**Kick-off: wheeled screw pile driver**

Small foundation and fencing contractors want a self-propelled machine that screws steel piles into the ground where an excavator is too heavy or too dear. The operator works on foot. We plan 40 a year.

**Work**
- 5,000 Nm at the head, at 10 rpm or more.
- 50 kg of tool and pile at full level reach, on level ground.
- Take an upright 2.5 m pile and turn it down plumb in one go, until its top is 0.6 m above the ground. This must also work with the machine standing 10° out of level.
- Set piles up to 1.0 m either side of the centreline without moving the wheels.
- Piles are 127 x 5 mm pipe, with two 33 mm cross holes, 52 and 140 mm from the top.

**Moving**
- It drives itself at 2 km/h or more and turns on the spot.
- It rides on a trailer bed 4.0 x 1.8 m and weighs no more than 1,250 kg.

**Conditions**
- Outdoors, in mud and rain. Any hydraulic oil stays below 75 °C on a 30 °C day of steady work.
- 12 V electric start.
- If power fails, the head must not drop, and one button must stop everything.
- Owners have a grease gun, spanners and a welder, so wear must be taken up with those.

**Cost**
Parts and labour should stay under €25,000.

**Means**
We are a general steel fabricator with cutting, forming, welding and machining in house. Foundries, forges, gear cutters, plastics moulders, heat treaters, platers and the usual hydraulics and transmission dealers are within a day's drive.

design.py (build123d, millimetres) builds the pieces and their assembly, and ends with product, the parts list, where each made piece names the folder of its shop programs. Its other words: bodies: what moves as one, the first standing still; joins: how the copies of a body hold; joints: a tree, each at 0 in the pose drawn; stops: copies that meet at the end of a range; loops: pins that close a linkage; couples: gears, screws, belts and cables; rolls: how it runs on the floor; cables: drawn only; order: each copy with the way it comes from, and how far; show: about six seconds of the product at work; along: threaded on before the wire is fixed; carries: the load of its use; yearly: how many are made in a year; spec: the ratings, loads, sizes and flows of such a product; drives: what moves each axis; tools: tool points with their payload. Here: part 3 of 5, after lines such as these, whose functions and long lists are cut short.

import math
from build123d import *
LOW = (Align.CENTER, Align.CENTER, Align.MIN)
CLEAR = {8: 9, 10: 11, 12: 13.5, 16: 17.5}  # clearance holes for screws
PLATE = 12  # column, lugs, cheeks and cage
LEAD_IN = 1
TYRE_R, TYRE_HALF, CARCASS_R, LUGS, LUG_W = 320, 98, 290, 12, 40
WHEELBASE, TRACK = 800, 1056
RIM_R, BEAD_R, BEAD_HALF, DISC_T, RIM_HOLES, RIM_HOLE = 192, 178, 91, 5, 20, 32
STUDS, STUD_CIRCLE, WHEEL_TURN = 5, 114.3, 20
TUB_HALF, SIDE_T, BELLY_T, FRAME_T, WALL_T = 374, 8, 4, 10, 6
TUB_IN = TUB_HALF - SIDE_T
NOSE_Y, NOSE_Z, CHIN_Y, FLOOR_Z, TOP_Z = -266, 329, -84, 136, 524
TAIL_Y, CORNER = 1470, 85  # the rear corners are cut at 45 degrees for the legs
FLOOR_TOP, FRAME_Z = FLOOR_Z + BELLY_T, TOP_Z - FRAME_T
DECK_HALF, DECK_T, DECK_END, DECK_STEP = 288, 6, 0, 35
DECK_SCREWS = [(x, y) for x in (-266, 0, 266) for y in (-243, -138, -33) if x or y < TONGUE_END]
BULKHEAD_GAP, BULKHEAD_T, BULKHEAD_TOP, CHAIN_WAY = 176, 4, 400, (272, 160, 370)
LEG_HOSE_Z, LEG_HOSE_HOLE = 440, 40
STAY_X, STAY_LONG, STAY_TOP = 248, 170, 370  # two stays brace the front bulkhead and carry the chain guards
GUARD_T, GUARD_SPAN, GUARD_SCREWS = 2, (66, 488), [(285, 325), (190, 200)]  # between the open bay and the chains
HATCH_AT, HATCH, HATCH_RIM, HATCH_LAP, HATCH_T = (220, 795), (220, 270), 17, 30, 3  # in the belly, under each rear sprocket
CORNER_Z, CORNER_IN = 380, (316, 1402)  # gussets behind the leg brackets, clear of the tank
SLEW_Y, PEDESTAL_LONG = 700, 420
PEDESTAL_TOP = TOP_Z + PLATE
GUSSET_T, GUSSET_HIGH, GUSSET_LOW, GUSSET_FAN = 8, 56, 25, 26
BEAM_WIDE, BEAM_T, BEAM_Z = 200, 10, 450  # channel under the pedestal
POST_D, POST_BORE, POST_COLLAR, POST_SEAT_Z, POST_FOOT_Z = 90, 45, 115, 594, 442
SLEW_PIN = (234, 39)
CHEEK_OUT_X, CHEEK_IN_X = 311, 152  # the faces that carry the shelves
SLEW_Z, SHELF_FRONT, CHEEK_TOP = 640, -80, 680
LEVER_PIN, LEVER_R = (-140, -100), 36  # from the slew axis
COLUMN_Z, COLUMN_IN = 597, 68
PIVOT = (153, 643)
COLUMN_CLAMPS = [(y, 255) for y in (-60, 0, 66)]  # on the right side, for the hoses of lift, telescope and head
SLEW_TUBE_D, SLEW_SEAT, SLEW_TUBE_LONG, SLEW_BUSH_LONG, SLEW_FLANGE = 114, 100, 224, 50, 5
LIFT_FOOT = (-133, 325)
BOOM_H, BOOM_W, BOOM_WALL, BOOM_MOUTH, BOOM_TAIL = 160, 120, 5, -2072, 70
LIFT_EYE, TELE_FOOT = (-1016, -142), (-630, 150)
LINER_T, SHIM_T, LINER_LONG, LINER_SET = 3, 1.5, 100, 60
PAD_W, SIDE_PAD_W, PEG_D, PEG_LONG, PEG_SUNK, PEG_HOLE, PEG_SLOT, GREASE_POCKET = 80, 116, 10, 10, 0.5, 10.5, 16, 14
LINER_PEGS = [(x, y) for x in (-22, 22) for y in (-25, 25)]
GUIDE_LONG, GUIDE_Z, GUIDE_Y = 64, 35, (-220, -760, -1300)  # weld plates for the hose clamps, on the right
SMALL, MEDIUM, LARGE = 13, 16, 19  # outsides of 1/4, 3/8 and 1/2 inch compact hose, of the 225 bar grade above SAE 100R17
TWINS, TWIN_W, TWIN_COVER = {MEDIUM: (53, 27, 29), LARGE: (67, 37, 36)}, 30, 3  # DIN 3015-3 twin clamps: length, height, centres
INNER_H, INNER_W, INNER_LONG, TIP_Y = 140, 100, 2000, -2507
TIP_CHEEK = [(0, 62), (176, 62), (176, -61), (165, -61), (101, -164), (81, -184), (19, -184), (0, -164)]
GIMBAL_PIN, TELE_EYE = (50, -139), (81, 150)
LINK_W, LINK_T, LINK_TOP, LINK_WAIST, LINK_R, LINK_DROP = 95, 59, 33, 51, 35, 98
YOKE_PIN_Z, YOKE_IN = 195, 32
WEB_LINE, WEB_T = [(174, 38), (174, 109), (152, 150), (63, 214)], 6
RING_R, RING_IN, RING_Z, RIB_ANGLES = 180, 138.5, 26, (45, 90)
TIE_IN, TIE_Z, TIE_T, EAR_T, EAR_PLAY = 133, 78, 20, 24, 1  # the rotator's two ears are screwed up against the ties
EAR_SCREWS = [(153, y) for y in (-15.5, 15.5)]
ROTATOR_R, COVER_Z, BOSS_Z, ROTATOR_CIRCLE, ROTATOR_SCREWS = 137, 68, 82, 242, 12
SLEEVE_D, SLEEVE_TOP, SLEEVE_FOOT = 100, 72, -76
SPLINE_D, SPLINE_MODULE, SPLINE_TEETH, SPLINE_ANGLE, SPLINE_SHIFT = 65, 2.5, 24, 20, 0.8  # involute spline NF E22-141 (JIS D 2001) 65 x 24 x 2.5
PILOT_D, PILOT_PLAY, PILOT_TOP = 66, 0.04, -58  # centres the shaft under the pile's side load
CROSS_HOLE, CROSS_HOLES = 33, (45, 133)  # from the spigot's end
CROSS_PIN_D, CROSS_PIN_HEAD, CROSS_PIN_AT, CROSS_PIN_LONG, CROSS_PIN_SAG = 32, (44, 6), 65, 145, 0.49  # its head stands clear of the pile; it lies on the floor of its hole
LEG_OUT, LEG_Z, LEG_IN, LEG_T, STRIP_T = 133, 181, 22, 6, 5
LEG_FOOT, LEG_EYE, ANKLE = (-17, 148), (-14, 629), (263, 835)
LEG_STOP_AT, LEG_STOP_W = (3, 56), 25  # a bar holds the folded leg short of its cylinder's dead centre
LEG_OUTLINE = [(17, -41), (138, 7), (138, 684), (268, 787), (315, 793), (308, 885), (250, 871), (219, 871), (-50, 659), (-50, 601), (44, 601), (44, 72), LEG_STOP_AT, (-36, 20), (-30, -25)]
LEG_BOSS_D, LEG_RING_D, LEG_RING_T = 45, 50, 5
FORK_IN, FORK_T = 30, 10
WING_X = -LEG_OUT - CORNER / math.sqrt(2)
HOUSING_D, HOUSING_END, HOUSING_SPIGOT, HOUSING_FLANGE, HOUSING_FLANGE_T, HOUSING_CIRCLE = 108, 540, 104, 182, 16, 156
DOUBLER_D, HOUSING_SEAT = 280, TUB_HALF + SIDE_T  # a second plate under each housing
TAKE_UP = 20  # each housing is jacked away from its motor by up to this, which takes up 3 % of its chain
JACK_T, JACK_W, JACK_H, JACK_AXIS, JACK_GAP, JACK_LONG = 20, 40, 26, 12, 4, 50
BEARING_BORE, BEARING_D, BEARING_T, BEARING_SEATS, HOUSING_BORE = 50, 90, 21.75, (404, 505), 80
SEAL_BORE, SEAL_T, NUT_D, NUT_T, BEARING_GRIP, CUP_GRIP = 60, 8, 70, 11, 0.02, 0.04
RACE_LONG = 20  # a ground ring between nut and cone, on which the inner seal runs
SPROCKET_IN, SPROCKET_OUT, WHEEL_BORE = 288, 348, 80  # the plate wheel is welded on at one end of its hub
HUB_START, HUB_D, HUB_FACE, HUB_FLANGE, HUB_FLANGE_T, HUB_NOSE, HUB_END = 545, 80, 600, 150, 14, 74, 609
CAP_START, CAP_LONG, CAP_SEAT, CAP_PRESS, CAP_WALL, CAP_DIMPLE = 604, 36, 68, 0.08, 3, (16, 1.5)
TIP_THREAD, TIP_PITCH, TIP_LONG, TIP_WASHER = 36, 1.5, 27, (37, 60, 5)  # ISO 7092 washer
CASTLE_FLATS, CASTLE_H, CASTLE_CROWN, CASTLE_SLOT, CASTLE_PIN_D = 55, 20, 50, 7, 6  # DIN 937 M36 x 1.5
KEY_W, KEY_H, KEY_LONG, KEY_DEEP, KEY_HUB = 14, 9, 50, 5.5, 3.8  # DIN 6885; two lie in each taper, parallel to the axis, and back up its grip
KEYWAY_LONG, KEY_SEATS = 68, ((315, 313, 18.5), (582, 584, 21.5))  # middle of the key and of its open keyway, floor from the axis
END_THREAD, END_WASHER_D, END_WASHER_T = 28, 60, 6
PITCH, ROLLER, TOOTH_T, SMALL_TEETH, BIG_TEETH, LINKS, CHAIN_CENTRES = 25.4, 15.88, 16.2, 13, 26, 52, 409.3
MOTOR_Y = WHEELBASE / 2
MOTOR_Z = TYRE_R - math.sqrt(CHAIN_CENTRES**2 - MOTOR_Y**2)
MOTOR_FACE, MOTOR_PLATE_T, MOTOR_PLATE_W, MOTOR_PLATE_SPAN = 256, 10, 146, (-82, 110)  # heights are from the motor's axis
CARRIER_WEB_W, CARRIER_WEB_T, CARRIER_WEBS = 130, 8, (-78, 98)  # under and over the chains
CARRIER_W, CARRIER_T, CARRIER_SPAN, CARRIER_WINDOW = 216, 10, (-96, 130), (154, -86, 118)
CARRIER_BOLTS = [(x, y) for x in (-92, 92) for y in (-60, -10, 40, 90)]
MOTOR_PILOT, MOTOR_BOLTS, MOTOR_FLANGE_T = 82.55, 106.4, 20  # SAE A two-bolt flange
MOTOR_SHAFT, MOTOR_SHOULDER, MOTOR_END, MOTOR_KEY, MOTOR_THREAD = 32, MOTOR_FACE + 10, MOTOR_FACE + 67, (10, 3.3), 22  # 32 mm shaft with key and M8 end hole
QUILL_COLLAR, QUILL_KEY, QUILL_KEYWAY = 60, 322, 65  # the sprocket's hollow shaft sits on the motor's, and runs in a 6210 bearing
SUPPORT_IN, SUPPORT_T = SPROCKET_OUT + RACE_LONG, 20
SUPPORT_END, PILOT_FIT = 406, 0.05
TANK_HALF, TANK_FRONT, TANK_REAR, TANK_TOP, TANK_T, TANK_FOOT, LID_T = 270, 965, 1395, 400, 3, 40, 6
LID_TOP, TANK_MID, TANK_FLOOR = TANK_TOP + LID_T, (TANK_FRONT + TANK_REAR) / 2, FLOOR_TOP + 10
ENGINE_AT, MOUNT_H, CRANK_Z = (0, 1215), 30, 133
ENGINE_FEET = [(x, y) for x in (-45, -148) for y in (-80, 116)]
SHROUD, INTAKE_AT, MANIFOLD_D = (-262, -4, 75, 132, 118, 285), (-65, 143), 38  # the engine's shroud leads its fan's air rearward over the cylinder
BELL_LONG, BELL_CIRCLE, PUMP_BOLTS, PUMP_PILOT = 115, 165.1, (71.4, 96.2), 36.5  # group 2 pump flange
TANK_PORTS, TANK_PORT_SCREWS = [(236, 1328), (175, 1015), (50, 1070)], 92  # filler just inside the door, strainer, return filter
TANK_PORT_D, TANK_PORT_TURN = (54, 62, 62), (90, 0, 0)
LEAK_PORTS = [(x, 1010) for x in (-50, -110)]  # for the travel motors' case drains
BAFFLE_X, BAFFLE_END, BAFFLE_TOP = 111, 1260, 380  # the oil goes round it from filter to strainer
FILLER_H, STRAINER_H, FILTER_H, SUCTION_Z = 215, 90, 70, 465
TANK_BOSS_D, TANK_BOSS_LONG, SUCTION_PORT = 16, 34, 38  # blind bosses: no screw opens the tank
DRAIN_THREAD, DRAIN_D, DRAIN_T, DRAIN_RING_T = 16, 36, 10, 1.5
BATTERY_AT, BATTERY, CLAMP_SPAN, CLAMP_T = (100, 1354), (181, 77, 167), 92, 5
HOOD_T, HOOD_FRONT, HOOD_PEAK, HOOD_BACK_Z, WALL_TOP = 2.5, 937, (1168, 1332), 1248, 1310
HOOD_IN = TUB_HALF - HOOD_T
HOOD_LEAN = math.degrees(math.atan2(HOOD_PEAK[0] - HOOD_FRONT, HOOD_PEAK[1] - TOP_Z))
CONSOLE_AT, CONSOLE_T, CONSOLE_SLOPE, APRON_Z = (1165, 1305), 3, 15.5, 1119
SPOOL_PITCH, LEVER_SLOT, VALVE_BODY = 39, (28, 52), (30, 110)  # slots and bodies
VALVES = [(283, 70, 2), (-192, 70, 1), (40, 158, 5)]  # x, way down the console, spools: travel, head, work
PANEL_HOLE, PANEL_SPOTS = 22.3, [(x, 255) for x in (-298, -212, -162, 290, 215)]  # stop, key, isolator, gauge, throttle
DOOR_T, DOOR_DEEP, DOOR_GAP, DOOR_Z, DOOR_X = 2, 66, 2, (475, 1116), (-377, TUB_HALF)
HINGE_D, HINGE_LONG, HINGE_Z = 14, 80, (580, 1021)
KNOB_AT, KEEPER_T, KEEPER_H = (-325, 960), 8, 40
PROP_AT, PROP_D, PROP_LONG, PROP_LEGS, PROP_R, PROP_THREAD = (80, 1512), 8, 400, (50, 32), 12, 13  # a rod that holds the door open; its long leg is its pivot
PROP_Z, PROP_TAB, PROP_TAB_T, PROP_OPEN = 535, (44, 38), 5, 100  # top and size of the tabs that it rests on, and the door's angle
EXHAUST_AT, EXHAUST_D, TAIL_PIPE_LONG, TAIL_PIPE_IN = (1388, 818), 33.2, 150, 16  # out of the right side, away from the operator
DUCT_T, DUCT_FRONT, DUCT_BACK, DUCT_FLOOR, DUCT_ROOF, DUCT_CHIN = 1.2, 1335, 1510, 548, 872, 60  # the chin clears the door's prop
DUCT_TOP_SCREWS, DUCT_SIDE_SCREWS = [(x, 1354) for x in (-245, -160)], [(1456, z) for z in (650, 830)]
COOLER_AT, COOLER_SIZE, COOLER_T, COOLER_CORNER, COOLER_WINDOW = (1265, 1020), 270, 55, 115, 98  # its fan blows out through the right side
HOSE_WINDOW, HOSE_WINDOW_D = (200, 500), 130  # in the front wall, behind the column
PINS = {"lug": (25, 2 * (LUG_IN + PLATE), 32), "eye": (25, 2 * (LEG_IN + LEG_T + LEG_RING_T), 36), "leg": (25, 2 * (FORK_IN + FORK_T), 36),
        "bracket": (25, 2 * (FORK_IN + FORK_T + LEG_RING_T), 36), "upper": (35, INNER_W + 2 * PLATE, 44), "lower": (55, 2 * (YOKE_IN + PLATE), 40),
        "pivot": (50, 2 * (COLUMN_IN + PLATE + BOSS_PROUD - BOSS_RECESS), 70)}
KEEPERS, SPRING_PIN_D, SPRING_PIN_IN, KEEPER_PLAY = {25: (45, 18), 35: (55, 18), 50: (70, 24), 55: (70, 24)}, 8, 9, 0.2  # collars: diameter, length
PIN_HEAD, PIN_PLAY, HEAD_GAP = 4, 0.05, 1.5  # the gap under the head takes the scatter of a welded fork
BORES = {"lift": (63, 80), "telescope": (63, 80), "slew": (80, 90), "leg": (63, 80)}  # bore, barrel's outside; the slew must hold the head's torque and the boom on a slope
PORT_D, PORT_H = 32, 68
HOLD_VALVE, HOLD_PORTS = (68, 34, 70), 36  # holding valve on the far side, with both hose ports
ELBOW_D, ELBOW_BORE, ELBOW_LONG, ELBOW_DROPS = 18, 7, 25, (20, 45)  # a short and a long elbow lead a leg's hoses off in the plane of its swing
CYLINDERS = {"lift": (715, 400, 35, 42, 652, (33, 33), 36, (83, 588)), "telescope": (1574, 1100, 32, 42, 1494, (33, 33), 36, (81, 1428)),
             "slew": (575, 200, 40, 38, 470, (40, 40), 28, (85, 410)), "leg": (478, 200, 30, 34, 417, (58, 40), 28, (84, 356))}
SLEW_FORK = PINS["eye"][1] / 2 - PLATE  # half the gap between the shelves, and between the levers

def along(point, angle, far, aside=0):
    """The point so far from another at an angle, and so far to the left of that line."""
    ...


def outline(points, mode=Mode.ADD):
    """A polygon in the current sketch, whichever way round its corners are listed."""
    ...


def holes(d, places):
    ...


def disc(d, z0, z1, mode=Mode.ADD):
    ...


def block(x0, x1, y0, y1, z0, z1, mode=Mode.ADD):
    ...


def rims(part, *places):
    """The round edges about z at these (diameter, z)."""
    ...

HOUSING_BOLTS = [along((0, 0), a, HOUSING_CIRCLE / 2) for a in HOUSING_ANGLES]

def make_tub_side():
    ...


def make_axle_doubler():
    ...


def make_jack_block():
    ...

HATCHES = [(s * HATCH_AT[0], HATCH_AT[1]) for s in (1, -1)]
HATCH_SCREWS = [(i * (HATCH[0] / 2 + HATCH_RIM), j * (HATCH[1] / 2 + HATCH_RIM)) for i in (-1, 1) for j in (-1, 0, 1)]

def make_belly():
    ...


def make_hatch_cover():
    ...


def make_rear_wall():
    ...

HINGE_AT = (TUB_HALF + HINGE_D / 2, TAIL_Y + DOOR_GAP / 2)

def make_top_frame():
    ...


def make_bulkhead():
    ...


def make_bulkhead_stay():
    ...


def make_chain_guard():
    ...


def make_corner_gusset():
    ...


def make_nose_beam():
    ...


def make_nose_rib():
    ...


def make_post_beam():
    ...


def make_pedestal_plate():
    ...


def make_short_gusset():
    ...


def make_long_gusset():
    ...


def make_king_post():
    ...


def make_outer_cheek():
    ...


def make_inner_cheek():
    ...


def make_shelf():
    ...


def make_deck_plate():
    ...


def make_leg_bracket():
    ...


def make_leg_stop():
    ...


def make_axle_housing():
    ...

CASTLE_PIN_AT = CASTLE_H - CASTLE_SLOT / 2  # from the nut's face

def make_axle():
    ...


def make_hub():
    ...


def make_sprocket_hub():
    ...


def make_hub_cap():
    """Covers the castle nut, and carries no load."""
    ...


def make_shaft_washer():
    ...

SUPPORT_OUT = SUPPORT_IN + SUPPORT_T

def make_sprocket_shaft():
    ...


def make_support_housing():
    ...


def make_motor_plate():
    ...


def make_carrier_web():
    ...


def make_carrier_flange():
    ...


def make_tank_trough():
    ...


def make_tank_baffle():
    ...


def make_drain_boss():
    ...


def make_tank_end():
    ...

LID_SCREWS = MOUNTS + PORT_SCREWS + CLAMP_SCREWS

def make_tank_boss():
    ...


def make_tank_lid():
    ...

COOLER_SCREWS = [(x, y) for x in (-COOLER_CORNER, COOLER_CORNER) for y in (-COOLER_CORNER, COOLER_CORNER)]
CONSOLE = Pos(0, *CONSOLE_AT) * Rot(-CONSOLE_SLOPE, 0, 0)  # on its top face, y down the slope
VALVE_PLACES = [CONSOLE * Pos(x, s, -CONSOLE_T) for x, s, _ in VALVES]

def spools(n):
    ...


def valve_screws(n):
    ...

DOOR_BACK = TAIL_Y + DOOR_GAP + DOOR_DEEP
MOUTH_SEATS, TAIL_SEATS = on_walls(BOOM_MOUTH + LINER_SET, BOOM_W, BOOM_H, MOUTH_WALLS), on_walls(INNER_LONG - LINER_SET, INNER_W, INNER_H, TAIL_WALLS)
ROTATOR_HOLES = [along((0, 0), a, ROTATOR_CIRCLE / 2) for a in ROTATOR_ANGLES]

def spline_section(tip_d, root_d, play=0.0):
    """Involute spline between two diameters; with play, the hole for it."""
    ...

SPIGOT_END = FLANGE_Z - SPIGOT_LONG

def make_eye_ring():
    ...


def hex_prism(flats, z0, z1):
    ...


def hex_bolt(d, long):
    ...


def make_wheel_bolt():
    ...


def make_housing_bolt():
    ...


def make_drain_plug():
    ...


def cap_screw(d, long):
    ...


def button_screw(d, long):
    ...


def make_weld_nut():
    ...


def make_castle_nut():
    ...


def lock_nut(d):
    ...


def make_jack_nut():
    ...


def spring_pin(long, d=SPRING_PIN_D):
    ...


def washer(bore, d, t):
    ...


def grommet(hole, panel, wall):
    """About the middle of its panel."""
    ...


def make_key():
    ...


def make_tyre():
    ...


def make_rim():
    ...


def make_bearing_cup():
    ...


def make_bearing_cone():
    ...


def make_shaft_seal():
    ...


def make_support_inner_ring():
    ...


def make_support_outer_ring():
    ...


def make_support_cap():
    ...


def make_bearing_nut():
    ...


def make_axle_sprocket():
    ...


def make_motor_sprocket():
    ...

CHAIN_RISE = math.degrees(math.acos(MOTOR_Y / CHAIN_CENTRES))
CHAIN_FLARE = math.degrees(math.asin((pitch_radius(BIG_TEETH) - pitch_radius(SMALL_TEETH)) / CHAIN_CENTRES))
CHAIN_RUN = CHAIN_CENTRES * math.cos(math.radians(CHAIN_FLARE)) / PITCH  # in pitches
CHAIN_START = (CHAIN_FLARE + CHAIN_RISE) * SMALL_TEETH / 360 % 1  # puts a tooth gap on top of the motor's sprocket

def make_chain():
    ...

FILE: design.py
PAD_Y, PAD_Z, PAD_HALF, BRAKE_VALVE_H, BRAKE_D = 66, MOTOR_FACE - 67, (36, 30), 40, 118  # the motor's port face carries the brake valve
PAD_SCREWS = [(x, PAD_Y, PAD_Z + z) for x in (-27, 27) for z in (-22, 22)]
MOTOR_PORTS = [(x, PAD_Y + BRAKE_VALVE_H, PAD_Z) for x in (-18, 18)]
SHUTTLE_PORT = (0, PAD_Y + 28, PAD_Z - PAD_HALF[1])
BRAKE_PORT, LEAK_PORT = ((0, BRAKE_D / 2, MOTOR_FACE - z) for z in (188, 218))


def ports_along_y(d, deep, places):
    with Locations(*[Plane(p, z_dir=(0, 1, 0)) for p in places]):
        disc(d, -deep, 0, Mode.SUBTRACT)


def make_travel_motor():
    with BuildPart() as motor:
        with BuildSketch(Plane.XY.offset(MOTOR_FACE)):
            Ellipse(66, 54)
            holes(CLEAR[12], [(MOTOR_BOLTS / 2, 0), (-MOTOR_BOLTS / 2, 0)])
        extrude(amount=-MOTOR_FLANGE_T)
        disc(MOTOR_PILOT, MOTOR_FACE, MOTOR_FACE + 6.3)
        disc(78, MOTOR_FACE - 100, MOTOR_FACE - MOTOR_FLANGE_T)
        block(-PAD_HALF[0], PAD_HALF[0], 0, PAD_Y, PAD_Z - PAD_HALF[1], PAD_Z + PAD_HALF[1])
        disc(106, MOTOR_FACE - 175, MOTOR_FACE - 100)  # gerotor set
        disc(BRAKE_D, MOTOR_FACE - 232, MOTOR_FACE - 175)  # spring brake
        with PolarLocations(42, 7):
            disc(16, MOTOR_FACE - 240, MOTOR_FACE - 232)
        disc(40.1, MOTOR_FACE - 90, MOTOR_SHOULDER, Mode.SUBTRACT)
        disc(60.1, MOTOR_FACE - 60, MOTOR_FACE - 30, Mode.SUBTRACT)
        ports_along_y(21, 14, [(x, PAD_Y, z) for x, _, z in MOTOR_PORTS])
        ports_along_y(8, 14, PAD_SCREWS)
        ports_along_y(13.2, 12, [BRAKE_PORT, LEAK_PORT])  # G1/4
    return motor.part


def make_travel_motor_shaft():
    with BuildPart() as shaft:
        disc(40, MOTOR_FACE - 89, MOTOR_SHOULDER)
        disc(60, MOTOR_FACE - 59.9, MOTOR_FACE - 30.1)
        disc(MOTOR_SHAFT - 0.02, MOTOR_SHOULDER, MOTOR_END)
        block(-MOTOR_KEY[0] / 2, MOTOR_KEY[0] / 2, -MOTOR_SHAFT / 2 - 3, 0, MOTOR_END - 50, MOTOR_END - 5)  # its key
        disc(8, MOTOR_END - MOTOR_THREAD, MOTOR_END, Mode.SUBTRACT)
    return shaft.part


def make_brake_valve():
    (wide, long), top = PAD_HALF, PAD_Y + BRAKE_VALVE_H
    with BuildPart() as body:
        block(-wide, wide, PAD_Y, top, PAD_Z - long, PAD_Z + long)
        with Locations((0, PAD_Y + BRAKE_VALVE_H / 2, PAD_Z)):
            Cylinder(12, 2 * wide + 44, rotation=(0, 90, 0))  # the two overcentre cartridges
        ports_along_y(16.7, 13, MOTOR_PORTS)  # G3/8
        ports_along_y(CLEAR[8], BRAKE_VALVE_H, [(x, top, z) for x, _, z in PAD_SCREWS])
        with Locations(SHUTTLE_PORT):
            disc(13.2, 0, 12, Mode.SUBTRACT)
    return body.part


# ---- Bought: cylinders, the rear pin along z at the origin, the rod along +x, the ports toward +y

ALONG_X = Location((0, 0, 0), (0, 90, 0))
BASE_T, GLAND_T, GLAND_NOSE, PISTON_T = 24, 48, 6, 50


def eye(x, way, wide, r, neck):
    with Locations((x, 0, 0)):
        Cylinder(r, wide)
        block(0, way * neck, -15, 15, -15, 15)
        Cylinder(PINS["lug"][0] / 2 + 0.05, wide, mode=Mode.SUBTRACT)
        with Locations((0, 0, wide / 2), (0, 0, -wide / 2)):
            Torus(16, 0.4, mode=Mode.SUBTRACT)  # round its pressed bush
        with Locations(Plane((0, 0, 0), z_dir=(0, 1, 0))):  # a flush grease nipple, and its way to the pin
            disc(10, r - 3, r, Mode.SUBTRACT)
            disc(3, 0, r, Mode.SUBTRACT)


def hose_ports(kind):
    side = -1 if kind == "leg" else 1
    return [(CYLINDERS[kind][7][0] + s * HOLD_PORTS / 2, 13, side * HOLD_VALVE[2]) for s in (-1, 1)]

def elbow_ends():
    """Where the hoses meet a leg's elbows, which point to the barrel's foot."""
    return [(x - ELBOW_LONG, y, z - drop) for (x, y, z), drop in zip(hose_ports("leg"), ELBOW_DROPS)]


def barrel(kind):
    _, _, rod_d, neck, end, wide, r, ports = CYLINDERS[kind]
    (long, high, _), (_, y, out), (bore, outside) = HOLD_VALVE, hose_ports(kind)[0], BORES[kind]
    with BuildPart() as part:
        with Locations(ALONG_X):
            disc(outside, neck, end)
        fillet(part.edges().filter_by(GeomType.CIRCLE), 3)
        with Locations(ALONG_X):
            disc(60, end, end + GLAND_NOSE)
        with Locations(*[Plane((x, 0, 0), z_dir=(0, 1, 0)) for x in ports]):
            disc(PORT_D, 0, PORT_H)
        block(ports[0] - long / 2, ports[0] + long / 2, y - high / 2, y + high / 2, 0, out)
        block(ports[1] - 10, ports[1] + 10, y - 9, y + 9, 0, 0.7 * out)
        with Locations(Plane((0, y, 0.6 * out), z_dir=(1, 0, 0))):
            disc(10, *ports)  # pipe to the rod end
        with Locations(*hose_ports(kind)):
            Cylinder(16.7 / 2, 26, mode=Mode.SUBTRACT)  # G3/8
        if kind == "leg":
            for port, hose_end, drop in zip(hose_ports(kind), elbow_ends(), ELBOW_DROPS):
                for d, mode in ((ELBOW_D, Mode.ADD), (ELBOW_BORE, Mode.SUBTRACT)):
                    with Locations(port):
                        disc(d, -drop - d / 2, 0, mode)
                    with Locations(Plane(hose_end, z_dir=(1, 0, 0))):
                        disc(d - 2, 0, ELBOW_LONG, mode)
        with Locations(ALONG_X):
            disc(bore, neck + BASE_T, end - GLAND_T, Mode.SUBTRACT)
            disc(rod_d + 0.1, end - GLAND_T, end + GLAND_NOSE, Mode.SUBTRACT)
        eye(0, 1, wide[0], r, neck + 1)
    return part.part


def rod(kind):
    """Closed; its stop tube meets the gland after the stroke."""
    closed, stroke, rod_d, neck, end, wide, r, _ = CYLINDERS[kind]
    tail, bore = neck + BASE_T, BORES[kind][0]
    with BuildPart() as part:
        with Locations(ALONG_X):
            disc(bore - 0.1, tail, tail + PISTON_T)
            disc(rod_d + 10, tail, end - GLAND_T - stroke)
            disc(rod_d, tail, closed - r - 26)
            disc(min(rod_d, wide[1] - 1), tail, closed - r + 6)
            for z in (8, 22, 36):  # grooves of the piston's seal and guide rings
                disc(bore + 1, tail + z, tail + z + 6, Mode.SUBTRACT)
                disc(bore - 4, tail + z, tail + z + 6)
        eye(closed, -1, wide[1], r, r)
    return part.part


# ---- Bought: rotator

ROTATOR_PORTS = [(*along((0, 0), a, 76), BOSS_Z - 2) for a in (90, 120)]


def make_rotator():
    with BuildPart() as case:
        disc(2 * ROTATOR_R, -COVER_Z, COVER_Z)
        for z0, z1, d in ((-1.5, 1.5, 6), (RING_Z + PLATE, RING_Z + PLATE + 4, 8), (-RING_Z - PLATE - 4, -RING_Z - PLATE, 8)):  # seams
            add(washer(2 * ROTATOR_R - d, 2 * ROTATOR_R + 2, z1 - z0).moved(Pos(0, 0, z0)), mode=Mode.SUBTRACT)
        with BuildSketch(Plane.XY.offset(COVER_Z), Plane.XY.offset(2 - BOSS_Z)):  # the covers' raised webs
            Circle(ROTATOR_R - 8)
            holes(52, ROTATOR_HOLES)
            Circle(SLEEVE_D / 2 + 6, mode=Mode.SUBTRACT)
        extrude(amount=BOSS_Z - COVER_Z - 2)
        with PolarLocations(0, 2):  # the mounting ears
            block(ROTATOR_R - 7, WEB_LINE[0][0] - WEB_T - EAR_PLAY, EAR_PLAY - YOKE_IN, YOKE_IN - EAR_PLAY, TIE_Z - EAR_T, TIE_Z)
            with Locations(*EAR_SCREWS):
                disc(CLEAR[16], TIE_Z - EAR_T, TIE_Z, Mode.SUBTRACT)
        with Locations(*ROTATOR_HOLES):
            disc(28, COVER_Z, BOSS_Z)
            disc(28, -BOSS_Z, -COVER_Z)
            disc(10, -BOSS_Z, BOSS_Z, Mode.SUBTRACT)
            disc(CLEAR[10], RING_Z, BOSS_Z, Mode.SUBTRACT)
            disc(CLEAR[10], -BOSS_Z, -RING_Z, Mode.SUBTRACT)
        disc(SLEEVE_D + 0.1, -BOSS_Z, BOSS_Z, Mode.SUBTRACT)
        disc(180.1, -24.1, 24.1, Mode.SUBTRACT)
        with Locations(*ROTATOR_PORTS):
            disc(21, -14, 0, Mode.SUBTRACT)  # G1/2
    return case.part


def make_rotator_output():
    with BuildPart() as output:
        disc(SLEEVE_D, SLEEVE_FOOT, SLEEVE_TOP)
        disc(180, -24, 24)
        with BuildSketch(Plane.XY.offset(SLEEVE_FOOT)):
            add(spline_section(SPLINE_D, SPLINE_D - 2 * SPLINE_MODULE, 0.1))
        extrude(amount=SLEEVE_TOP - SLEEVE_FOOT, mode=Mode.SUBTRACT)
        disc(PILOT_D, SLEEVE_FOOT, PILOT_TOP + 2, Mode.SUBTRACT)
        chamfer(rims(output, (PILOT_D, SLEEVE_FOOT)), LEAD_IN)
    return output.part


# ---- Bought: power unit, with the engine's feet on z = 0 and its flange on x = 0

CRANK = Pos(0, 0, CRANK_Z) * Rot(0, 90, 0) * Rot(0, 0, 90)  # z along the shaft, y up
FOOT_T, CRANK_D, CRANK_LONG, PUMP_SHAFT, PUMP_SHAFT_LONG, BELL_FLANGE = 12, 25.4, 60, 18, 38, 10
BELL_HOLES = [along((0, 0), a, BELL_CIRCLE / 2) for a in (45, 135, 225, 315)]
PUMP_HOLES = [(s * PUMP_BOLTS[0] / 2, t * PUMP_BOLTS[1] / 2) for s in (1, -1) for t in (1, -1)]
SILENCER_END = (-300, EXHAUST_AT[0] - ENGINE_AT[1], EXHAUST_AT[1] - LID_TOP - MOUNT_H)


def make_engine():
    cylinder = Plane(origin=(-85, 0, CRANK_Z), x_dir=(1, 0, 0), z_dir=(0, math.cos(math.radians(25)), math.sin(math.radians(25))))
    with BuildPart() as engine:
        block(-165, -10, -95, 95, 60, 235)  # crankcase
        fillet(engine.edges().filter_by(Axis.X), 24)
        block(-165, -10, -60, 90, 10, 70)
        block(-166, -27, -98, 134, 0, FOOT_T)
        with Locations(*ENGINE_FEET):
            disc(CLEAR[8], 0, FOOT_T, Mode.SUBTRACT)
        with Locations(cylinder):
            disc(104, 0, 190)
            with Locations(*[(0, 0, 125 + 10 * k) for k in range(7)]):
                Box(134, 130, 3)  # cooling fins
            block(-62, 62, -58, 58, 190, 228)
            block(-54, 54, -42, 42, 228, 258)  # valve cover
        with Locations(CRANK):
            disc(186, -12, 0)
            disc(250, -262, -165)  # fan cowl
            disc(200, -315, -262)  # recoil starter
            with PolarLocations(68, 12):
                block(-20, 20, -5, 5, -315, -308, Mode.SUBTRACT)
            with Locations((-122, 60)):
                disc(70, -170, -40)  # starter motor
            with Locations(*BELL_HOLES):
                disc(8, -12, 0, Mode.SUBTRACT)
            disc(CRANK_D + 0.2, -160, 0, Mode.SUBTRACT)
            disc(90.2, -130.1, -49.9, Mode.SUBTRACT)
        block(-150, -40, -60, 60, 230, 300)  # tank bracket
        with BuildSketch(Plane.XY.offset(295)):
            with Locations((-155, -22)):
                RectangleRounded(270, 264, 36)
        extrude(amount=130)  # fuel tank
        with Locations((-75, 55)):
            disc(70, 425, 445)  # its cap, in front of the air cleaner
        block(*SHROUD)
        with Locations(INTAKE_AT, (-172, 170)):  # intake and exhaust manifolds
            disc(MANIFOLD_D, 230, 310)
        block(-191, -140, 151, 189, 217, 255)
        block(-125, -5, 125, 285, 305, 425)  # air cleaner
        block(SILENCER_END[0], -150, 130, 280, 305, 415)  # silencer
        with Locations(Plane(SILENCER_END, z_dir=(1, 0, 0))):
            disc(EXHAUST_D, 0, TAIL_PIPE_IN + 4, Mode.SUBTRACT)  # G1
    return engine.part


def make_crankshaft():
    with BuildPart() as shaft:
        disc(CRANK_D, -158, CRANK_LONG)
        disc(90, -130, -50)
        block(-3.15, 3.15, 0, CRANK_D / 2 + 2.8, 20, CRANK_LONG)  # its key
    return shaft.part


def make_coupling():
    with BuildPart() as coupling:
        disc(55, 30, 108)
        add(washer(50, 56, 14).moved(Pos(0, 0, 62)), mode=Mode.SUBTRACT)  # the spider between the jaws
        disc(CRANK_D, 30, CRANK_LONG, Mode.SUBTRACT)
        block(-3.15, 3.15, 0, CRANK_D / 2 + 3, 30, CRANK_LONG, Mode.SUBTRACT)
        disc(PUMP_SHAFT, BELL_LONG - PUMP_SHAFT_LONG, 108, Mode.SUBTRACT)
        block(-3, 3, 0, PUMP_SHAFT / 2 + 2.8, BELL_LONG - PUMP_SHAFT_LONG, 108, Mode.SUBTRACT)
    return coupling.part


def make_bell_housing():
    with BuildPart() as bell:
        disc(186, 0, BELL_FLANGE)
        disc(96, 0, BELL_LONG)
        block(-45, 45, -59, 59, BELL_LONG - 16, BELL_LONG)
        disc(82, 0, BELL_LONG - 16, Mode.SUBTRACT)
        disc(60, 0, BELL_LONG - 5, Mode.SUBTRACT)
        disc(PUMP_PILOT + 0.05, 0, BELL_LONG, Mode.SUBTRACT)
        with Locations(*BELL_HOLES):
            disc(CLEAR[8], 0, BELL_FLANGE, Mode.SUBTRACT)
        with Locations(*PUMP_HOLES):
            disc(8, BELL_LONG - 16, BELL_LONG, Mode.SUBTRACT)
    return bell.part


PUMP_FLANGE, PUMP_INLET, PUMP_OUTLET = 16, (46, SUCTION_Z - LID_TOP - MOUNT_H - CRANK_Z, 60), (-57, 24, 60)


def make_pump():
    with BuildPart() as pump:
        with BuildSketch():
            RectangleRounded(90, 116, 10)
            holes(CLEAR[8], PUMP_HOLES)
        extrude(amount=PUMP_FLANGE)
        with BuildSketch():
            RectangleRounded(84, 100, 34)
        extrude(amount=108)
        disc(PUMP_PILOT, -4.5, 0)
        disc(PUMP_SHAFT + 0.1, -5, 90, Mode.SUBTRACT)
        disc(40.1, 47.9, 72.1, Mode.SUBTRACT)
        block(-72, -40, -16, PUMP_OUTLET[1], 44, 76)  # flanged elbow
        block(40, PUMP_INLET[0], -20, 20, 37, 83)
        block(PUMP_INLET[0], 80, PUMP_INLET[1] - 24, 20, 37, 83)  # the inlet's elbows turn down and forward, so that its hose runs straight under the pump
        with Locations(Plane(PUMP_INLET, z_dir=(-1, 0, 0))):
            disc(SUCTION_PORT, -14, 0, Mode.SUBTRACT)
        with Locations(Plane(PUMP_OUTLET, z_dir=(0, 1, 0))):
            disc(21, -14, 0, Mode.SUBTRACT)
    return pump.part


def make_pump_shaft():
    with BuildPart() as shaft:
        disc(PUMP_SHAFT, -PUMP_SHAFT_LONG, 88)
        disc(40, 48, 72)  # driving gear
        block(-3, 3, 0, PUMP_SHAFT / 2 + 2.5, -PUMP_SHAFT_LONG, -10)  # its key
    return shaft.part


MOUNT_STUD = 23


def make_rubber_mount():
    with BuildPart() as mount:
        disc(40, 0, MOUNT_H)
        disc(8, -MOUNT_STUD, MOUNT_H + MOUNT_STUD)
    return mount.part


TANK_FLANGE_T = 8


def tank_fitting(head_d, head_h, deep_d, deep, cap=0, wide=42):
    with BuildPart() as fitting:
        with BuildSketch():
            Ellipse(TANK_PORT_SCREWS / 2 + 12, wide)
            holes(CLEAR[8], [(TANK_PORT_SCREWS / 2, 0), (-TANK_PORT_SCREWS / 2, 0)])
        extrude(amount=TANK_FLANGE_T)
        disc(head_d, 0, head_h)
        disc(deep_d, -deep, 0)
        chamfer(rims(fitting, (head_d, head_h), (deep_d, -deep)), 4)
        disc(SUCTION_PORT, 2 - deep, head_h - cap, Mode.SUBTRACT)
        with PolarLocations(deep_d / 2, 4):
            block(-16, 1, -6, 6, 12 - deep, 62 - deep, Mode.SUBTRACT)  # windows round the element
    return fitting.part


def make_filler():
    with BuildPart() as filler:
        add(tank_fitting(46, FILLER_H - 10, 50, 80, cap=10, wide=35))
        disc(70, FILLER_H - 30, FILLER_H)  # breather cap
        fillet(rims(filler, (70, FILLER_H)), 5)
    return filler.part


STRAINER_OUT = (0, 30, SUCTION_Z - LID_TOP)


def make_strainer():
    with BuildPart() as strainer:
        add(tank_fitting(54, STRAINER_H, 58, 220, cap=8))
        with Locations(Plane(STRAINER_OUT, z_dir=(0, 1, 0))):
            disc(SUCTION_PORT + 8, -14, 0)
            disc(SUCTION_PORT - 2, -STRAINER_OUT[1], 0, Mode.SUBTRACT)
    return strainer.part


def make_return_filter():
    return tank_fitting(70, FILTER_H, 60, 190)


COOLER_PORTS = [(s * COOLER_CORNER, s * COOLER_CORNER, COOLER_T) for s in (1, -1)]  # in, out
FAN_D, FAN_T, FAN_MOTOR = 250, 40, (90, 115)


def make_oil_cooler():
    half, core = COOLER_SIZE / 2, 2 * COOLER_WINDOW + 10
    with BuildPart() as cooler:  # its core lies against z = 0
        block(-half, half, -half, half, 0, COOLER_T)
        disc(FAN_D, COOLER_T, COOLER_T + FAN_T)
        disc(FAN_D - 12, COOLER_T, COOLER_T + FAN_T - 3, Mode.SUBTRACT)
        disc(FAN_MOTOR[0], COOLER_T + 10, FAN_MOTOR[1])
        with BuildSketch(Plane.XY.offset(COOLER_T + FAN_T)):  # finger guard
            for r in range(FAN_D // 2 - 8, FAN_MOTOR[0] // 2 + 8, -12):
                Circle(r)
                Circle(r - 8, mode=Mode.SUBTRACT)
            with PolarLocations(0, 2, angular_range=180):
                Rectangle(FAN_D, 6, mode=Mode.SUBTRACT)
        extrude(amount=-3, mode=Mode.SUBTRACT)
        with GridLocations(0, 16, 1, 13):  # air ways between the oil tubes
            block(-core / 2, core / 2, -5, 5, 0, COOLER_T, Mode.SUBTRACT)
        with Locations(*COOLER_SCREWS):
            disc(8, 0, 18, Mode.SUBTRACT)
        with Locations(*COOLER_PORTS):
            disc(21, -14, 0, Mode.SUBTRACT)  # G1/2
    return cooler.part


BATTERY_POLES = [(x, 0, BATTERY[2] + 10) for x in (70, -70)]  # minus, plus


def make_battery():
    with BuildPart() as battery:
        Box(*BATTERY, align=LOW)
        fillet(battery.edges().filter_by(Axis.Z), 5)
        with Locations(*BATTERY_POLES):
            disc(14, -10, 0)
    return battery.part


# ---- Bought: controls. A valve hangs under z = 0, its levers' pivot along x

LEVER_PIVOT, LEVER_SWING, VALVE_H, PORT_ROWS = -22, 12, 60, (50, 90)


def valve_ports(n):
    """A and B of each spool, then the pressure and tank ports of both ends."""
    end = n * SPOOL_PITCH / 2 + 14
    return [[(x, y, -VALVE_H) for y in PORT_ROWS] for x in spools(n) + [end, -end]]


def valve_links(n, side):
    """Where the pressure and tank galleries come out of an end face."""
    return [(side * (n * SPOOL_PITCH / 2 + 28), y, -32) for y in PORT_ROWS]


def valve(n, metered=False):
    half = n * SPOOL_PITCH / 2 + 28
    with BuildPart() as body:
        block(-half, half, *VALVE_BODY, -VALVE_H, 0)
        fillet(body.edges().filter_by(Axis.Z), 6)
        for x in spools(n):
            block(x - 16, x + 16, -20, VALVE_BODY[0], -48, -4)
            with BuildSketch(Plane.YZ.offset(x)):  # the lever swings in this
                with Locations((0, LEVER_PIVOT)):
                    Circle(11)
                outline([along((0, LEVER_PIVOT), 90 + s * LEVER_SWING, far, s * 5) for s, far in ((-1, 0), (-1, 24), (1, 24), (1, 0))])
            extrude(amount=6.1, both=True, mode=Mode.SUBTRACT)
            with Locations(Location((x, 0, LEVER_PIVOT), (0, 90, 0))):
                Cylinder(4, 20)
            with Locations(Plane((x, VALVE_BODY[1], -32), z_dir=(0, 1, 0))):
                disc(28, 0, 35)  # cap of the centring spring
                if metered:
                    disc(10, 35, 45)  # flow limiter: a screw that sets the spool's stroke
            if metered:
                with Locations(Plane((x, -20, -40), z_dir=(0, -1, 0))):
                    disc(14, 0, 16)  # the section's pressure compensator
        with Locations(Plane((half - 14, VALVE_BODY[0], -32), z_dir=(0, -1, 0))):
            disc(24, -6, 45)  # relief valve; on the metered block, with the inlet's compensator
        with Locations(*valve_screws(n)):
            disc(8, -18, 0, Mode.SUBTRACT)
        with Locations(*[p for pair in valve_ports(n) for p in pair]):
            disc(21, 0, 14, Mode.SUBTRACT)
        with Locations(*[Plane(p, z_dir=(s, 0, 0)) for s in (1, -1) for p in valve_links(n, s)]):
            disc(21, -12, 0, Mode.SUBTRACT)
    return body.part


def lever(top):
    with BuildPart() as part:
        Cylinder(10, 12, rotation=(0, 90, 0))
        disc(10, 0, top - 40)
        disc(24, top - 48, top)
        fillet(rims(part, (24, top)), 5)
        Cylinder(4.05, 12, rotation=(0, 90, 0), mode=Mode.SUBTRACT)
    return part.part


def panel_head(steps):
    """A 22 mm control that stands on z = 0: its (diameter, top) from the panel up."""
    with BuildPart() as head:
        disc(22, -18, 0)
        for (d, top), low in zip(steps, [0] + [z for _, z in steps]):
            disc(d, low, top)
        fillet(rims(head, steps[-1]), 2)
    return head.part


def make_contact_block():
    with BuildPart() as contacts:
        disc(29, -12, 0)
        block(-15, 15, -21, 21, -45, -12)
        disc(22, -16, 0, Mode.SUBTRACT)
    return contacts.part


def make_gauge_union():
    with BuildPart() as union:
        add(hex_prism(30, -45, 0))
        disc(22, -16, 0, Mode.SUBTRACT)
        disc(10, -45, 0, Mode.SUBTRACT)
    return union.part


def make_fuse_holder():
    with BuildPart() as holder:
        block(-14, 14, -25, 25, -24, 0)
        block(-5, 5, -10, 10, -32, -24)  # blade fuse
        disc(8, -20, 0, Mode.SUBTRACT)
    return holder.part


def hinge_half(upper):
    long, side = HINGE_LONG / 2, 1 if upper else -1
    with BuildPart() as half:
        disc(HINGE_D, *((0, long) if upper else (-long, 0)))
        fillet(rims(half, (HINGE_D, side * long)), 5)
        block(-HINGE_D / 2, -4.5, side * DOOR_GAP / 2, side * 5, 0, side * (long - 6))  # its welding land
        disc(8.2 if upper else 8, 0, 30 if upper else 29, Mode.SUBTRACT if upper else Mode.ADD)
    return half.part


def make_star_knob():
    with BuildPart() as knob:
        disc(40, 13, 26)
        with PolarLocations(24, 7):
            disc(14, 13, 26, Mode.SUBTRACT)
        disc(18, 0, 13)
        disc(8, -16, 0)
    return knob.part


# ---- Where the links stand

X, Y, Z = Vector(1, 0, 0), Vector(0, 1, 0), Vector(0, 0, 1)
SIDES = (1, -1)  # left, right
OVER = Rot(180, 0, 0)


def facing(at, z, x=None):
    return Plane(at, x_dir=x, z_dir=z).location


def point(frame, *p):
    return (frame * Pos(*p)).position


def way(frame, *v):
    return point(frame, *v) - frame.position


def upright(x):
    """For a side plate whose right face lies at x."""
    return facing((x, 0, 0), X, Y)


def pair(inner, t):
    return [upright(inner), upright(-inner - t)]


def fork(inner, t):
    return [Pos(0, 0, inner), Pos(0, 0, -inner - t)]


def both_ends(half):
    return [Pos(0, 0, half), OVER * Pos(0, 0, half)]


ACROSS, FRONTAL = upright(0), Plane.XZ.location
PEDESTAL = Pos(0, SLEW_Y, 0)
COLUMN = Pos(0, SLEW_Y, COLUMN_Z)
BOOM = COLUMN * Pos(0, *PIVOT)
TIP = Pos(0, TIP_Y, BOOM.position.Z)
LINK = TIP * Pos(0, *GIMBAL_PIN)
HEAD = LINK * Pos(0, 0, -LINK_DROP - YOKE_PIN_Z)
CAGES = [HEAD, HEAD * Rot(0, 0, 180)]
CROSS_PINS = [HEAD * Pos(CROSS_PIN_AT, 0, SPIGOT_END + z - CROSS_PIN_SAG) * ALONG_X * Rot(0, 0, 90) for z in CROSS_HOLES]
SLEW_TUBE = PEDESTAL * Pos(0, 0, POST_SEAT_Z + SLEW_FLANGE + SLEW_TUBE_LONG / 2) * Rot(0, 0, 90)  # about its middle
LEGS = [facing(Vector(s * TUB_HALF, TAIL_Y, LEG_Z) + Vector(s, 1).normalized() * LEG_OUT, (1, -s, 0), (s, 1, 0)) for s in SIDES]
LEG_STOP_EDGE = Vector(LEG_OUTLINE[-2]) - Vector(LEG_STOP_AT)
FEET = [leg * Pos(*ANKLE) for leg in LEGS]
ENGINE = Pos(*ENGINE_AT, LID_TOP + MOUNT_H)
BELL = ENGINE * CRANK
PUMP = BELL * Pos(0, 0, BELL_LONG)
HOOD_WALL = facing((0, HOOD_FRONT, TOP_Z), Y.rotate(Axis.X, -HOOD_LEAN), -X)  # y up the wall, z into the hood
HINGES = [Pos(*HINGE_AT, z) for z in HINGE_Z]
KNOB = facing((KNOB_AT[0], DOOR_BACK, KNOB_AT[1]), Y)
PANEL = [CONSOLE * Pos(*spot) for spot in PANEL_SPOTS]
UNDER = Pos(0, 0, -CONSOLE_T)
LEVERS = [place * Pos(x, 0, LEVER_PIVOT) for place, (_, _, n) in zip(VALVE_PLACES, VALVES) for x in spools(n)]
BATTERY_PLACE = Pos(*BATTERY_AT, LID_TOP)
TANK_FITTINGS = [Pos(*port, LID_TOP) * Rot(0, 0, turn) for port, turn in zip(TANK_PORTS, TANK_PORT_TURN)]
COOLER = upright(-HOOD_IN) * Pos(*COOLER_AT)
WINDOW = HOOD_WALL * Pos(*HOSE_WINDOW, HOOD_T / 2)
PROP = Pos(*PROP_AT, PROP_Z + PROP_D / 2) * Rot(0, 0, 180)


def side_frame(s, y, z):
    """z outward from the tub's middle, y up."""
    return facing((0, y, z), s * X, s * Y)


def axle_turn(sense):
    """The angle nearest to WHEEL_TURN at which the sprocket's gaps take the chain's rollers."""
    tooth = 360 / BIG_TEETH
    seat = sense * (90 + CHAIN_FLARE + CHAIN_RISE - (CHAIN_START - CHAIN_RUN) * tooth)
    return seat + tooth * round((WHEEL_TURN - seat) / tooth)


CORNERS = [(s, y) for s in SIDES for y in (0, WHEELBASE)]  # left front, left rear, right front, right rear
SENSES = [s if y else -s for s, y in CORNERS]  # which way each axle lies from its motor
HOUSINGS = [side_frame(s, y, TYRE_R) for s, y in CORNERS]
SLIDES = [h * Rot(0, 0, 90 - 90 * sense) for h, sense in zip(HOUSINGS, SENSES)]  # x away from the motor
JACKS = [s * facing((-HOUSING_FLANGE / 2, 0, HOUSING_SEAT + JACK_AXIS), -X, -Y) for s in SLIDES]  # at the tip of the screw, z toward its head
AXLES = [h * Rot(0, 0, axle_turn(sense)) for h, sense in zip(HOUSINGS, SENSES)]
MOTORS = [side_frame(s, MOTOR_Y, MOTOR_Z) for s in SIDES]
SHAFTS = [m * Rot(0, 0, 90) for m in MOTORS]
CHAINS = [side_frame(s, MOTOR_Y, MOTOR_Z) * Pos(0, 0, SPROCKET_IN + TOOTH_T / 2 if y else SPROCKET_OUT - TOOTH_T / 2) * Rot(0, 90 - 90 * sense, CHAIN_RISE)
          for (s, y), sense in zip(CORNERS, SENSES)]
BEARINGS = [Pos(0, 0, BEARING_SEATS[0]) * OVER, Pos(0, 0, BEARING_SEATS[1])]
AXLE_TIPS = [a * p for a in AXLES for p in (Pos(0, 0, HUB_END), Pos(0, 0, SPROCKET_IN) * OVER)]  # under the washers, z away from the bearings
DRAIN = Pos(0, TANK_MID, TANK_FLOOR - DRAIN_T)
HATCH_BOLTS = [Pos(u + x, v + y, FLOOR_Z) for u, v in HATCHES for x, y in HATCH_SCREWS]
# On the faces that carry the duct's weld nuts, z toward the nut
DUCT_NUTS = [Pos(x, y, DUCT_ROOF - 2 * DUCT_T) * OVER for x, y in DUCT_TOP_SCREWS] + [facing((DUCT_T - HOOD_IN, y, z), X) for y, z in DUCT_SIDE_SCREWS]

# The middle of each pin, z toward its head
LUG_PINS = [frame * Pos(0, *at) * ACROSS for frame, at in ((COLUMN, LIFT_FOOT), (BOOM, LIFT_EYE), (BOOM, TELE_FOOT), (TIP, TELE_EYE))]
EYE_PINS = [Pos(*SLEW_PIN, SLEW_Z), PEDESTAL * Pos(*LEVER_PIN, SLEW_Z)] + [leg * Pos(*LEG_EYE) for leg in LEGS]
BRACKET_PINS = [leg * Pos(*LEG_FOOT) for leg in LEGS]
PIN_PLACES = {"lug": LUG_PINS, "eye": EYE_PINS, "leg": LEGS + FEET, "bracket": BRACKET_PINS,
              "upper": [LINK * ACROSS], "lower": [LINK * Pos(0, 0, -LINK_DROP) * FRONTAL], "pivot": [BOOM * ACROSS]}


def pinned(kind):
    return [place * Rot(0, 0, 90) * Pos(0, 0, PINS[kind][1] / 2 + HEAD_GAP) for place in PIN_PLACES[kind]]


def collared(*kinds):
    return [place * Rot(0, 0, 90) * OVER * Pos(0, 0, PINS[kind][1] / 2) for kind in kinds for place in PIN_PLACES[kind]]


def cross_pinned(d):
    return [place * Pos(0, 0, KEEPERS[d][1] - SPRING_PIN_IN) * ALONG_X for place in collared(*[kind for kind in PINS if PINS[kind][0] == d])]


def cylinder(kind, foot, end, side):
    """Where its barrel and its rod lie between two pins, and how far the rod is out."""
    reach = end.position - foot.position
    place, out = facing(foot.position, side, reach), reach.length - CYLINDERS[kind][0]
    return place, place * Pos(out, 0, 0), out


LIFT, TELESCOPE, SLEW = cylinder("lift", *LUG_PINS[:2], -X), cylinder("telescope", *LUG_PINS[2:], -X), cylinder("slew", *EYE_PINS[:2], -Z)
LEG_CYLINDERS = [cylinder("leg", foot, end, way(foot, 0, 0, 1)) for foot, end in zip(BRACKET_PINS, EYE_PINS[2:])]
# Weld plates and clamps: z to the right, y along the hoses
GUIDES = [*[BOOM * facing((-BOOM_W / 2, y, GUIDE_Z), -X, -Z) for y in GUIDE_Y], TIP * facing((-INNER_W / 2 - PLATE, TIP_CHEEK[1][0] - 25, 0), -X, -Z),
          BOOM * facing((-BOOM_W / 2, GUIDE_Y[0], -GUIDE_Z), -X, -Z)]
ON_COLUMN, ON_GUIDES = [COLUMN * facing((-COLUMN_IN - PLATE, y, z), -X, -Y) for y, z in COLUMN_CLAMPS], [g * Pos(0, 0, PLATE) for g in GUIDES]
CLAMPS = {LARGE: [ON_COLUMN[2], *ON_GUIDES[:4]], MEDIUM: [*ON_COLUMN[:2], ON_GUIDES[4]]}
MOUTH = BOOM * Pos(0, BOOM_MOUTH + LINER_SET, 0)
# On the walls that carry a shim and a pad, z toward the pad: the mouth's top, right and floor, and the tail's four
PACKS = [BOOM * seat * Pos(0, 0, -BOOM_WALL) * OVER for seat in MOUTH_SEATS] + [TIP * seat for seat in TAIL_SEATS]
WEAR_PADS, SIDE_PADS = ([PACKS[k] for k in ks] for ks in ((0, 3, 4), (1, 5, 6)))
PEG_TIP = SHIM_T + LINER_T - PEG_SUNK
PEGS = [pack * Pos(x, y, PEG_TIP) * (Pos(0, 0, -PEG_LONG) * OVER if k < len(MOUTH_SEATS) else Pos()) for k, pack in enumerate(PACKS) for x, y in LINER_PEGS]


def ring_of(d, count, z, start=0):
    return [Pos(*along((0, 0), start + k * 360 / count, d / 2), z) for k in range(count)]


def clamp_halves(hose):
    return [c * Pos(0, 0, TWINS[hose][1] / 2) * side for c in CLAMPS[hose] for side in (OVER, Pos())]


def clamp_tops(hose, over=0):
    return [c * Pos(0, 0, TWINS[hose][1] + over) for c in CLAMPS[hose]]


def put_at(piece, places):
    return [place * piece for place in places]


if __name__ == "__main__":
    m12_nut, contact_block, race = lock_nut(12), make_contact_block(), washer(BEARING_BORE, SEAL_BORE, RACE_LONG)
    assembly = Compound(children=[
        make_belly(),  # Belly-1
        *put_at(make_tub_side(), pair(TUB_IN, SIDE_T)),  # Tub side
        *put_at(make_axle_doubler(), [s * Pos(TAKE_UP / 2, 0, TUB_HALF) for s in SLIDES]),  # Axle doubler
        *put_at(make_jack_block(), [j * Pos(0, 0, JACK_GAP) for j in JACKS]),  # Jack block
        make_rear_wall(),  # Rear wall-1
        *put_at(make_corner_gusset(), [Pos(0, 0, CORNER_Z), Pos(0, 0, CORNER_Z + PLATE) * Rot(0, 180, 0)]),  # Corner gusset
        *put_at(grommet(LEG_HOSE_HOLE, WALL_T, 3), [leg * Pos(0, LEG_HOSE_Z - LEG_Z, 0) * upright(WING_X - WALL_T / 2) for leg in LEGS]),  # Wall grommet
        *put_at(make_bulkhead(), [Pos(0, MOTOR_Y, 0) * FRONTAL * p for p in fork(BULKHEAD_GAP / 2, BULKHEAD_T)]),  # Bulkhead
        *put_at(make_bulkhead_stay(), pair(STAY_X, SIDE_T)),  # Bulkhead stay
        *put_at(make_weld_nut(), [p * Pos(0, 0, BELLY_T) for p in HATCH_BOLTS] + DUCT_NUTS),  # Weld nut

        *put_at(make_hatch_cover(), [Pos(x, y, FLOOR_Z - HATCH_T) for x, y in HATCHES]),  # Hatch cover
        *put_at(button_screw(8, 16), [p * Pos(0, 0, -HATCH_T) * OVER for p in HATCH_BOLTS]),  # Hatch screw
        make_nose_beam(),  # Nose beam-1
        *put_at(make_nose_rib(), [upright(CHEEK_OUT_X), upright(CHEEK_IN_X - PLATE)]),  # Nose rib
        Pos(0, SLEW_Y, BEAM_Z) * make_post_beam(),  # Post beam-1
        Pos(0, 0, FRAME_Z) * make_top_frame(),  # Top frame-1
        Pos(0, SLEW_Y, TOP_Z) * make_pedestal_plate(),  # Pedestal plate-1
        PEDESTAL * make_king_post(),  # King post-1
        *put_at(make_short_gusset(), [Pos(0, SLEW_Y, PEDESTAL_TOP) * Rot(0, 0, a) * FRONTAL * Pos(0, 0, -GUSSET_T / 2) for a in (0, 180)]),  # Short gusset
        *put_at(make_long_gusset(), [Pos(0, SLEW_Y, PEDESTAL_TOP) * Rot(0, 0, a + s * GUSSET_FAN) * FRONTAL * Pos(0, 0, -GUSSET_T / 2) for a in (0, 180) for s in SIDES]),  # Long gusset
        Pos(0, 0, TOP_Z) * upright(CHEEK_OUT_X) * make_outer_cheek(),  # Outer cheek-1
        Pos(0, 0, TOP_Z) * upright(CHEEK_IN_X - PLATE) * make_inner_cheek(),  # Inner cheek-1
        *put_at(make_shelf(), [Pos(0, 0, SLEW_Z) * p for p in fork(SLEW_FORK, PLATE)]),  # Shelf
        *put_at(make_leg_bracket(), [leg * p for leg in LEGS for p in fork(FORK_IN, FORK_T)]),  # Leg bracket
        *put_at(make_leg_stop(), [leg * facing(LEG_STOP_AT, LEG_STOP_EDGE.rotate(Axis.Z, -90), LEG_STOP_EDGE) for leg in LEGS]),  # Leg stop
        *put_at(make_eye_ring(), [pin_at * p for pin_at in BRACKET_PINS for p in fork(FORK_IN + FORK_T, LEG_RING_T)]
                + [pin_at * p for pin_at in EYE_PINS[2:] for p in fork(LEG_IN + LEG_T, LEG_RING_T)]),  # Eye ring
        Pos(0, 0, TOP_Z) * make_deck_plate(),  # Deck plate-1
        *put_at(washer(10.5, 20, 2), [Pos(x, y, TOP_Z + DECK_T) for x, y in DECK_SCREWS]),  # Deck washer
        *put_at(button_screw(10, 20), [Pos(x, y, TOP_Z + DECK_T + 2) for x, y in DECK_SCREWS]),  # Deck screw

        *put_at(make_axle_housing(), [h * Rot(0, 0, 180) for h in HOUSINGS]),  # Axle housing
        *put_at(make_housing_bolt(), [h * Pos(x, y, TUB_IN) * OVER for h in HOUSINGS for x, y in HOUSING_BOLTS]),  # Housing bolt
        *put_at(m12_nut, [h * Pos(x, y, HOUSING_SEAT + HOUSING_FLANGE_T) for h in HOUSINGS for x, y in HOUSING_BOLTS]),  # Housing nut
        *put_at(hex_bolt(12, JACK_LONG), [j * Pos(0, 0, JACK_LONG) for j in JACKS]),  # Jack screw
        *put_at(make_jack_nut(), [j * Pos(0, 0, JACK_GAP + JACK_T) for j in JACKS]),  # Jack nut
        *put_at(make_bearing_cup(), [h * p for h in HOUSINGS for p in BEARINGS]),  # Bearing cup
        *put_at(make_bearing_cone(), [a * p for a in AXLES for p in BEARINGS]),  # Bearing cone
        *put_at(make_shaft_seal(), [h * p for p in (Pos(0, 0, HOUSING_END) * OVER, Pos(0, 0, TUB_IN)) for h in HOUSINGS]),  # Shaft seal
        *put_at(race, [a * Pos(0, 0, BEARING_SEATS[0] - BEARING_T - RACE_LONG) for a in AXLES] + [m * Pos(0, 0, SPROCKET_OUT) for m in SHAFTS]),  # Ground ring
        *put_at(make_axle(), AXLES),  # Axle
        *put_at(make_bearing_nut(), [a * Pos(0, 0, BEARING_SEATS[0] - BEARING_T - RACE_LONG - NUT_T) for a in AXLES]),  # Bearing nut
        *put_at(make_key(), [a * facing((s * floor, 0, z), X * s, Z) for a in AXLES for s in SIDES for z, _, floor in KEY_SEATS]
                + [m * facing((BEARING_BORE / 2 - KEY_DEEP, 0, QUILL_KEY), X, Z) for m in SHAFTS]),  # Key
        *put_at(make_hub(), AXLES),  # Hub
        *put_at(make_hub_cap(), [a * Pos(0, 0, CAP_START) for a in AXLES]),  # Hub cap
        *put_at(make_sprocket_hub(), AXLES),  # Sprocket hub
        *put_at(make_axle_sprocket(), [a * (Pos(0, 0, SPROCKET_IN) if y else Pos(0, 0, SPROCKET_OUT) * OVER) for a, (_, y) in zip(AXLES, CORNERS)]),  # Axle sprocket
        *put_at(washer(*TIP_WASHER), AXLE_TIPS),  # Axle washer
        *put_at(make_castle_nut(), [p * Pos(0, 0, TIP_WASHER[2]) for p in AXLE_TIPS]),  # Castle nut
        *put_at(spring_pin(CASTLE_CROWN, CASTLE_PIN_D), [p * Pos(0, 0, TIP_WASHER[2] + CASTLE_PIN_AT) * ALONG_X for p in AXLE_TIPS]),  # Castle pin
        *put_at(make_rim(), [a * Pos(0, 0, TRACK / 2) for a in AXLES]),  # Rim
        *put_at(make_tyre(), [Pos(s * TRACK / 2, y, TYRE_R) * ACROSS * Rot(0, 0, 0 if s > 0 else 180 / LUGS) for s, y in CORNERS]),  # Tyre
        *put_at(make_wheel_bolt(), [a * p for a in AXLES for p in ring_of(STUD_CIRCLE, STUDS, HUB_FACE + DISC_T)]),  # Wheel bolt
        *put_at(make_motor_plate(), [m * Pos(0, 0, MOTOR_FACE) for m in MOTORS]),  # Motor plate
        *put_at(make_carrier_web(), [m * Pos(0, y + CARRIER_WEB_T, 0) * FRONTAL for m in MOTORS for y in CARRIER_WEBS]),  # Carrier web
        *put_at(make_carrier_flange(), [m * Pos(0, 0, TUB_HALF) for m in MOTORS]),  # Carrier flange
        *put_at(make_travel_motor(), MOTORS),  # Travel motor
        *put_at(make_travel_motor_shaft(), SHAFTS),  # Travel motor shaft
        *put_at(hex_bolt(12, 50), [m * p for m in MOTORS for p in ring_of(MOTOR_BOLTS, 2, MOTOR_FACE + MOTOR_PLATE_T)]),  # Motor bolt
        *put_at(m12_nut, [m * p * OVER for m in MOTORS for p in ring_of(MOTOR_BOLTS, 2, MOTOR_FACE - MOTOR_FLANGE_T)]),  # Motor nut
        *put_at(make_brake_valve(), MOTORS),  # Brake valve
        *put_at(cap_screw(8, 50), [m * facing((x, y + BRAKE_VALVE_H, z), Y) for m in MOTORS for x, y, z in PAD_SCREWS]),  # Brake valve screw
        *put_at(make_sprocket_shaft(), SHAFTS),  # Sprocket shaft
        *put_at(make_motor_sprocket(), [m * Pos(0, 0, SPROCKET_IN) for m in SHAFTS]),  # Motor sprocket
        *put_at(make_support_inner_ring(), [m * Pos(0, 0, SUPPORT_IN) for m in SHAFTS]),  # Support inner ring
        *put_at(make_support_outer_ring(), [m * Pos(0, 0, SUPPORT_IN) for m in MOTORS]),  # Support outer ring
        *put_at(make_shaft_washer(), [m * Pos(0, 0, SUPPORT_OUT) for m in SHAFTS]),  # Shaft washer
        *put_at(cap_screw(8, 90), [m * Pos(0, 0, SUPPORT_OUT + END_WASHER_T) for m in SHAFTS]),  # Shaft bolt
        *put_at(make_support_housing(), MOTORS),  # Support housing
        *put_at(hex_bolt(10, 20), [m * Pos(x, y, TUB_HALF + CARRIER_T) for m in MOTORS for x, y in CARRIER_BOLTS]),  # Support bolt
        *put_at(make_support_cap(), [m * Pos(0, 0, SUPPORT_END) * OVER for m in MOTORS]),  # Support cap
        *put_at(make_chain(), CHAINS),  # Chain
        *put_at(make_chain_guard(), pair(STAY_X - GUARD_T, GUARD_T)),  # Chain guard
        *put_at(button_screw(8, 10), [facing((s * (STAY_X - GUARD_T), y, z), -X * s) for s in SIDES for y, z in GUARD_SCREWS]),  # Guard screw

        make_tank_trough(),  # Tank trough-1
        upright(BAFFLE_X) * make_tank_baffle(),  # Tank baffle-1
        *put_at(make_tank_end(), [Pos(0, TANK_MID, 0) * Rot(0, 0, a) for a in (0, 180)]),  # Tank end
        Pos(0, 0, TANK_TOP) * make_tank_lid(),  # Tank lid-1
        *put_at(make_tank_boss(), [Pos(x, y, TANK_TOP) * OVER for x, y in LID_SCREWS]),  # Tank boss
        *put_at(make_drain_boss(), [DRAIN] + [Pos(x, y, LID_TOP) for x, y in LEAK_PORTS]),  # Drain boss
        DRAIN * OVER * washer(DRAIN_THREAD + 0.2, 20, DRAIN_RING_T),  # Drain ring-1
        DRAIN * OVER * Pos(0, 0, DRAIN_RING_T) * make_drain_plug(),  # Drain plug-1
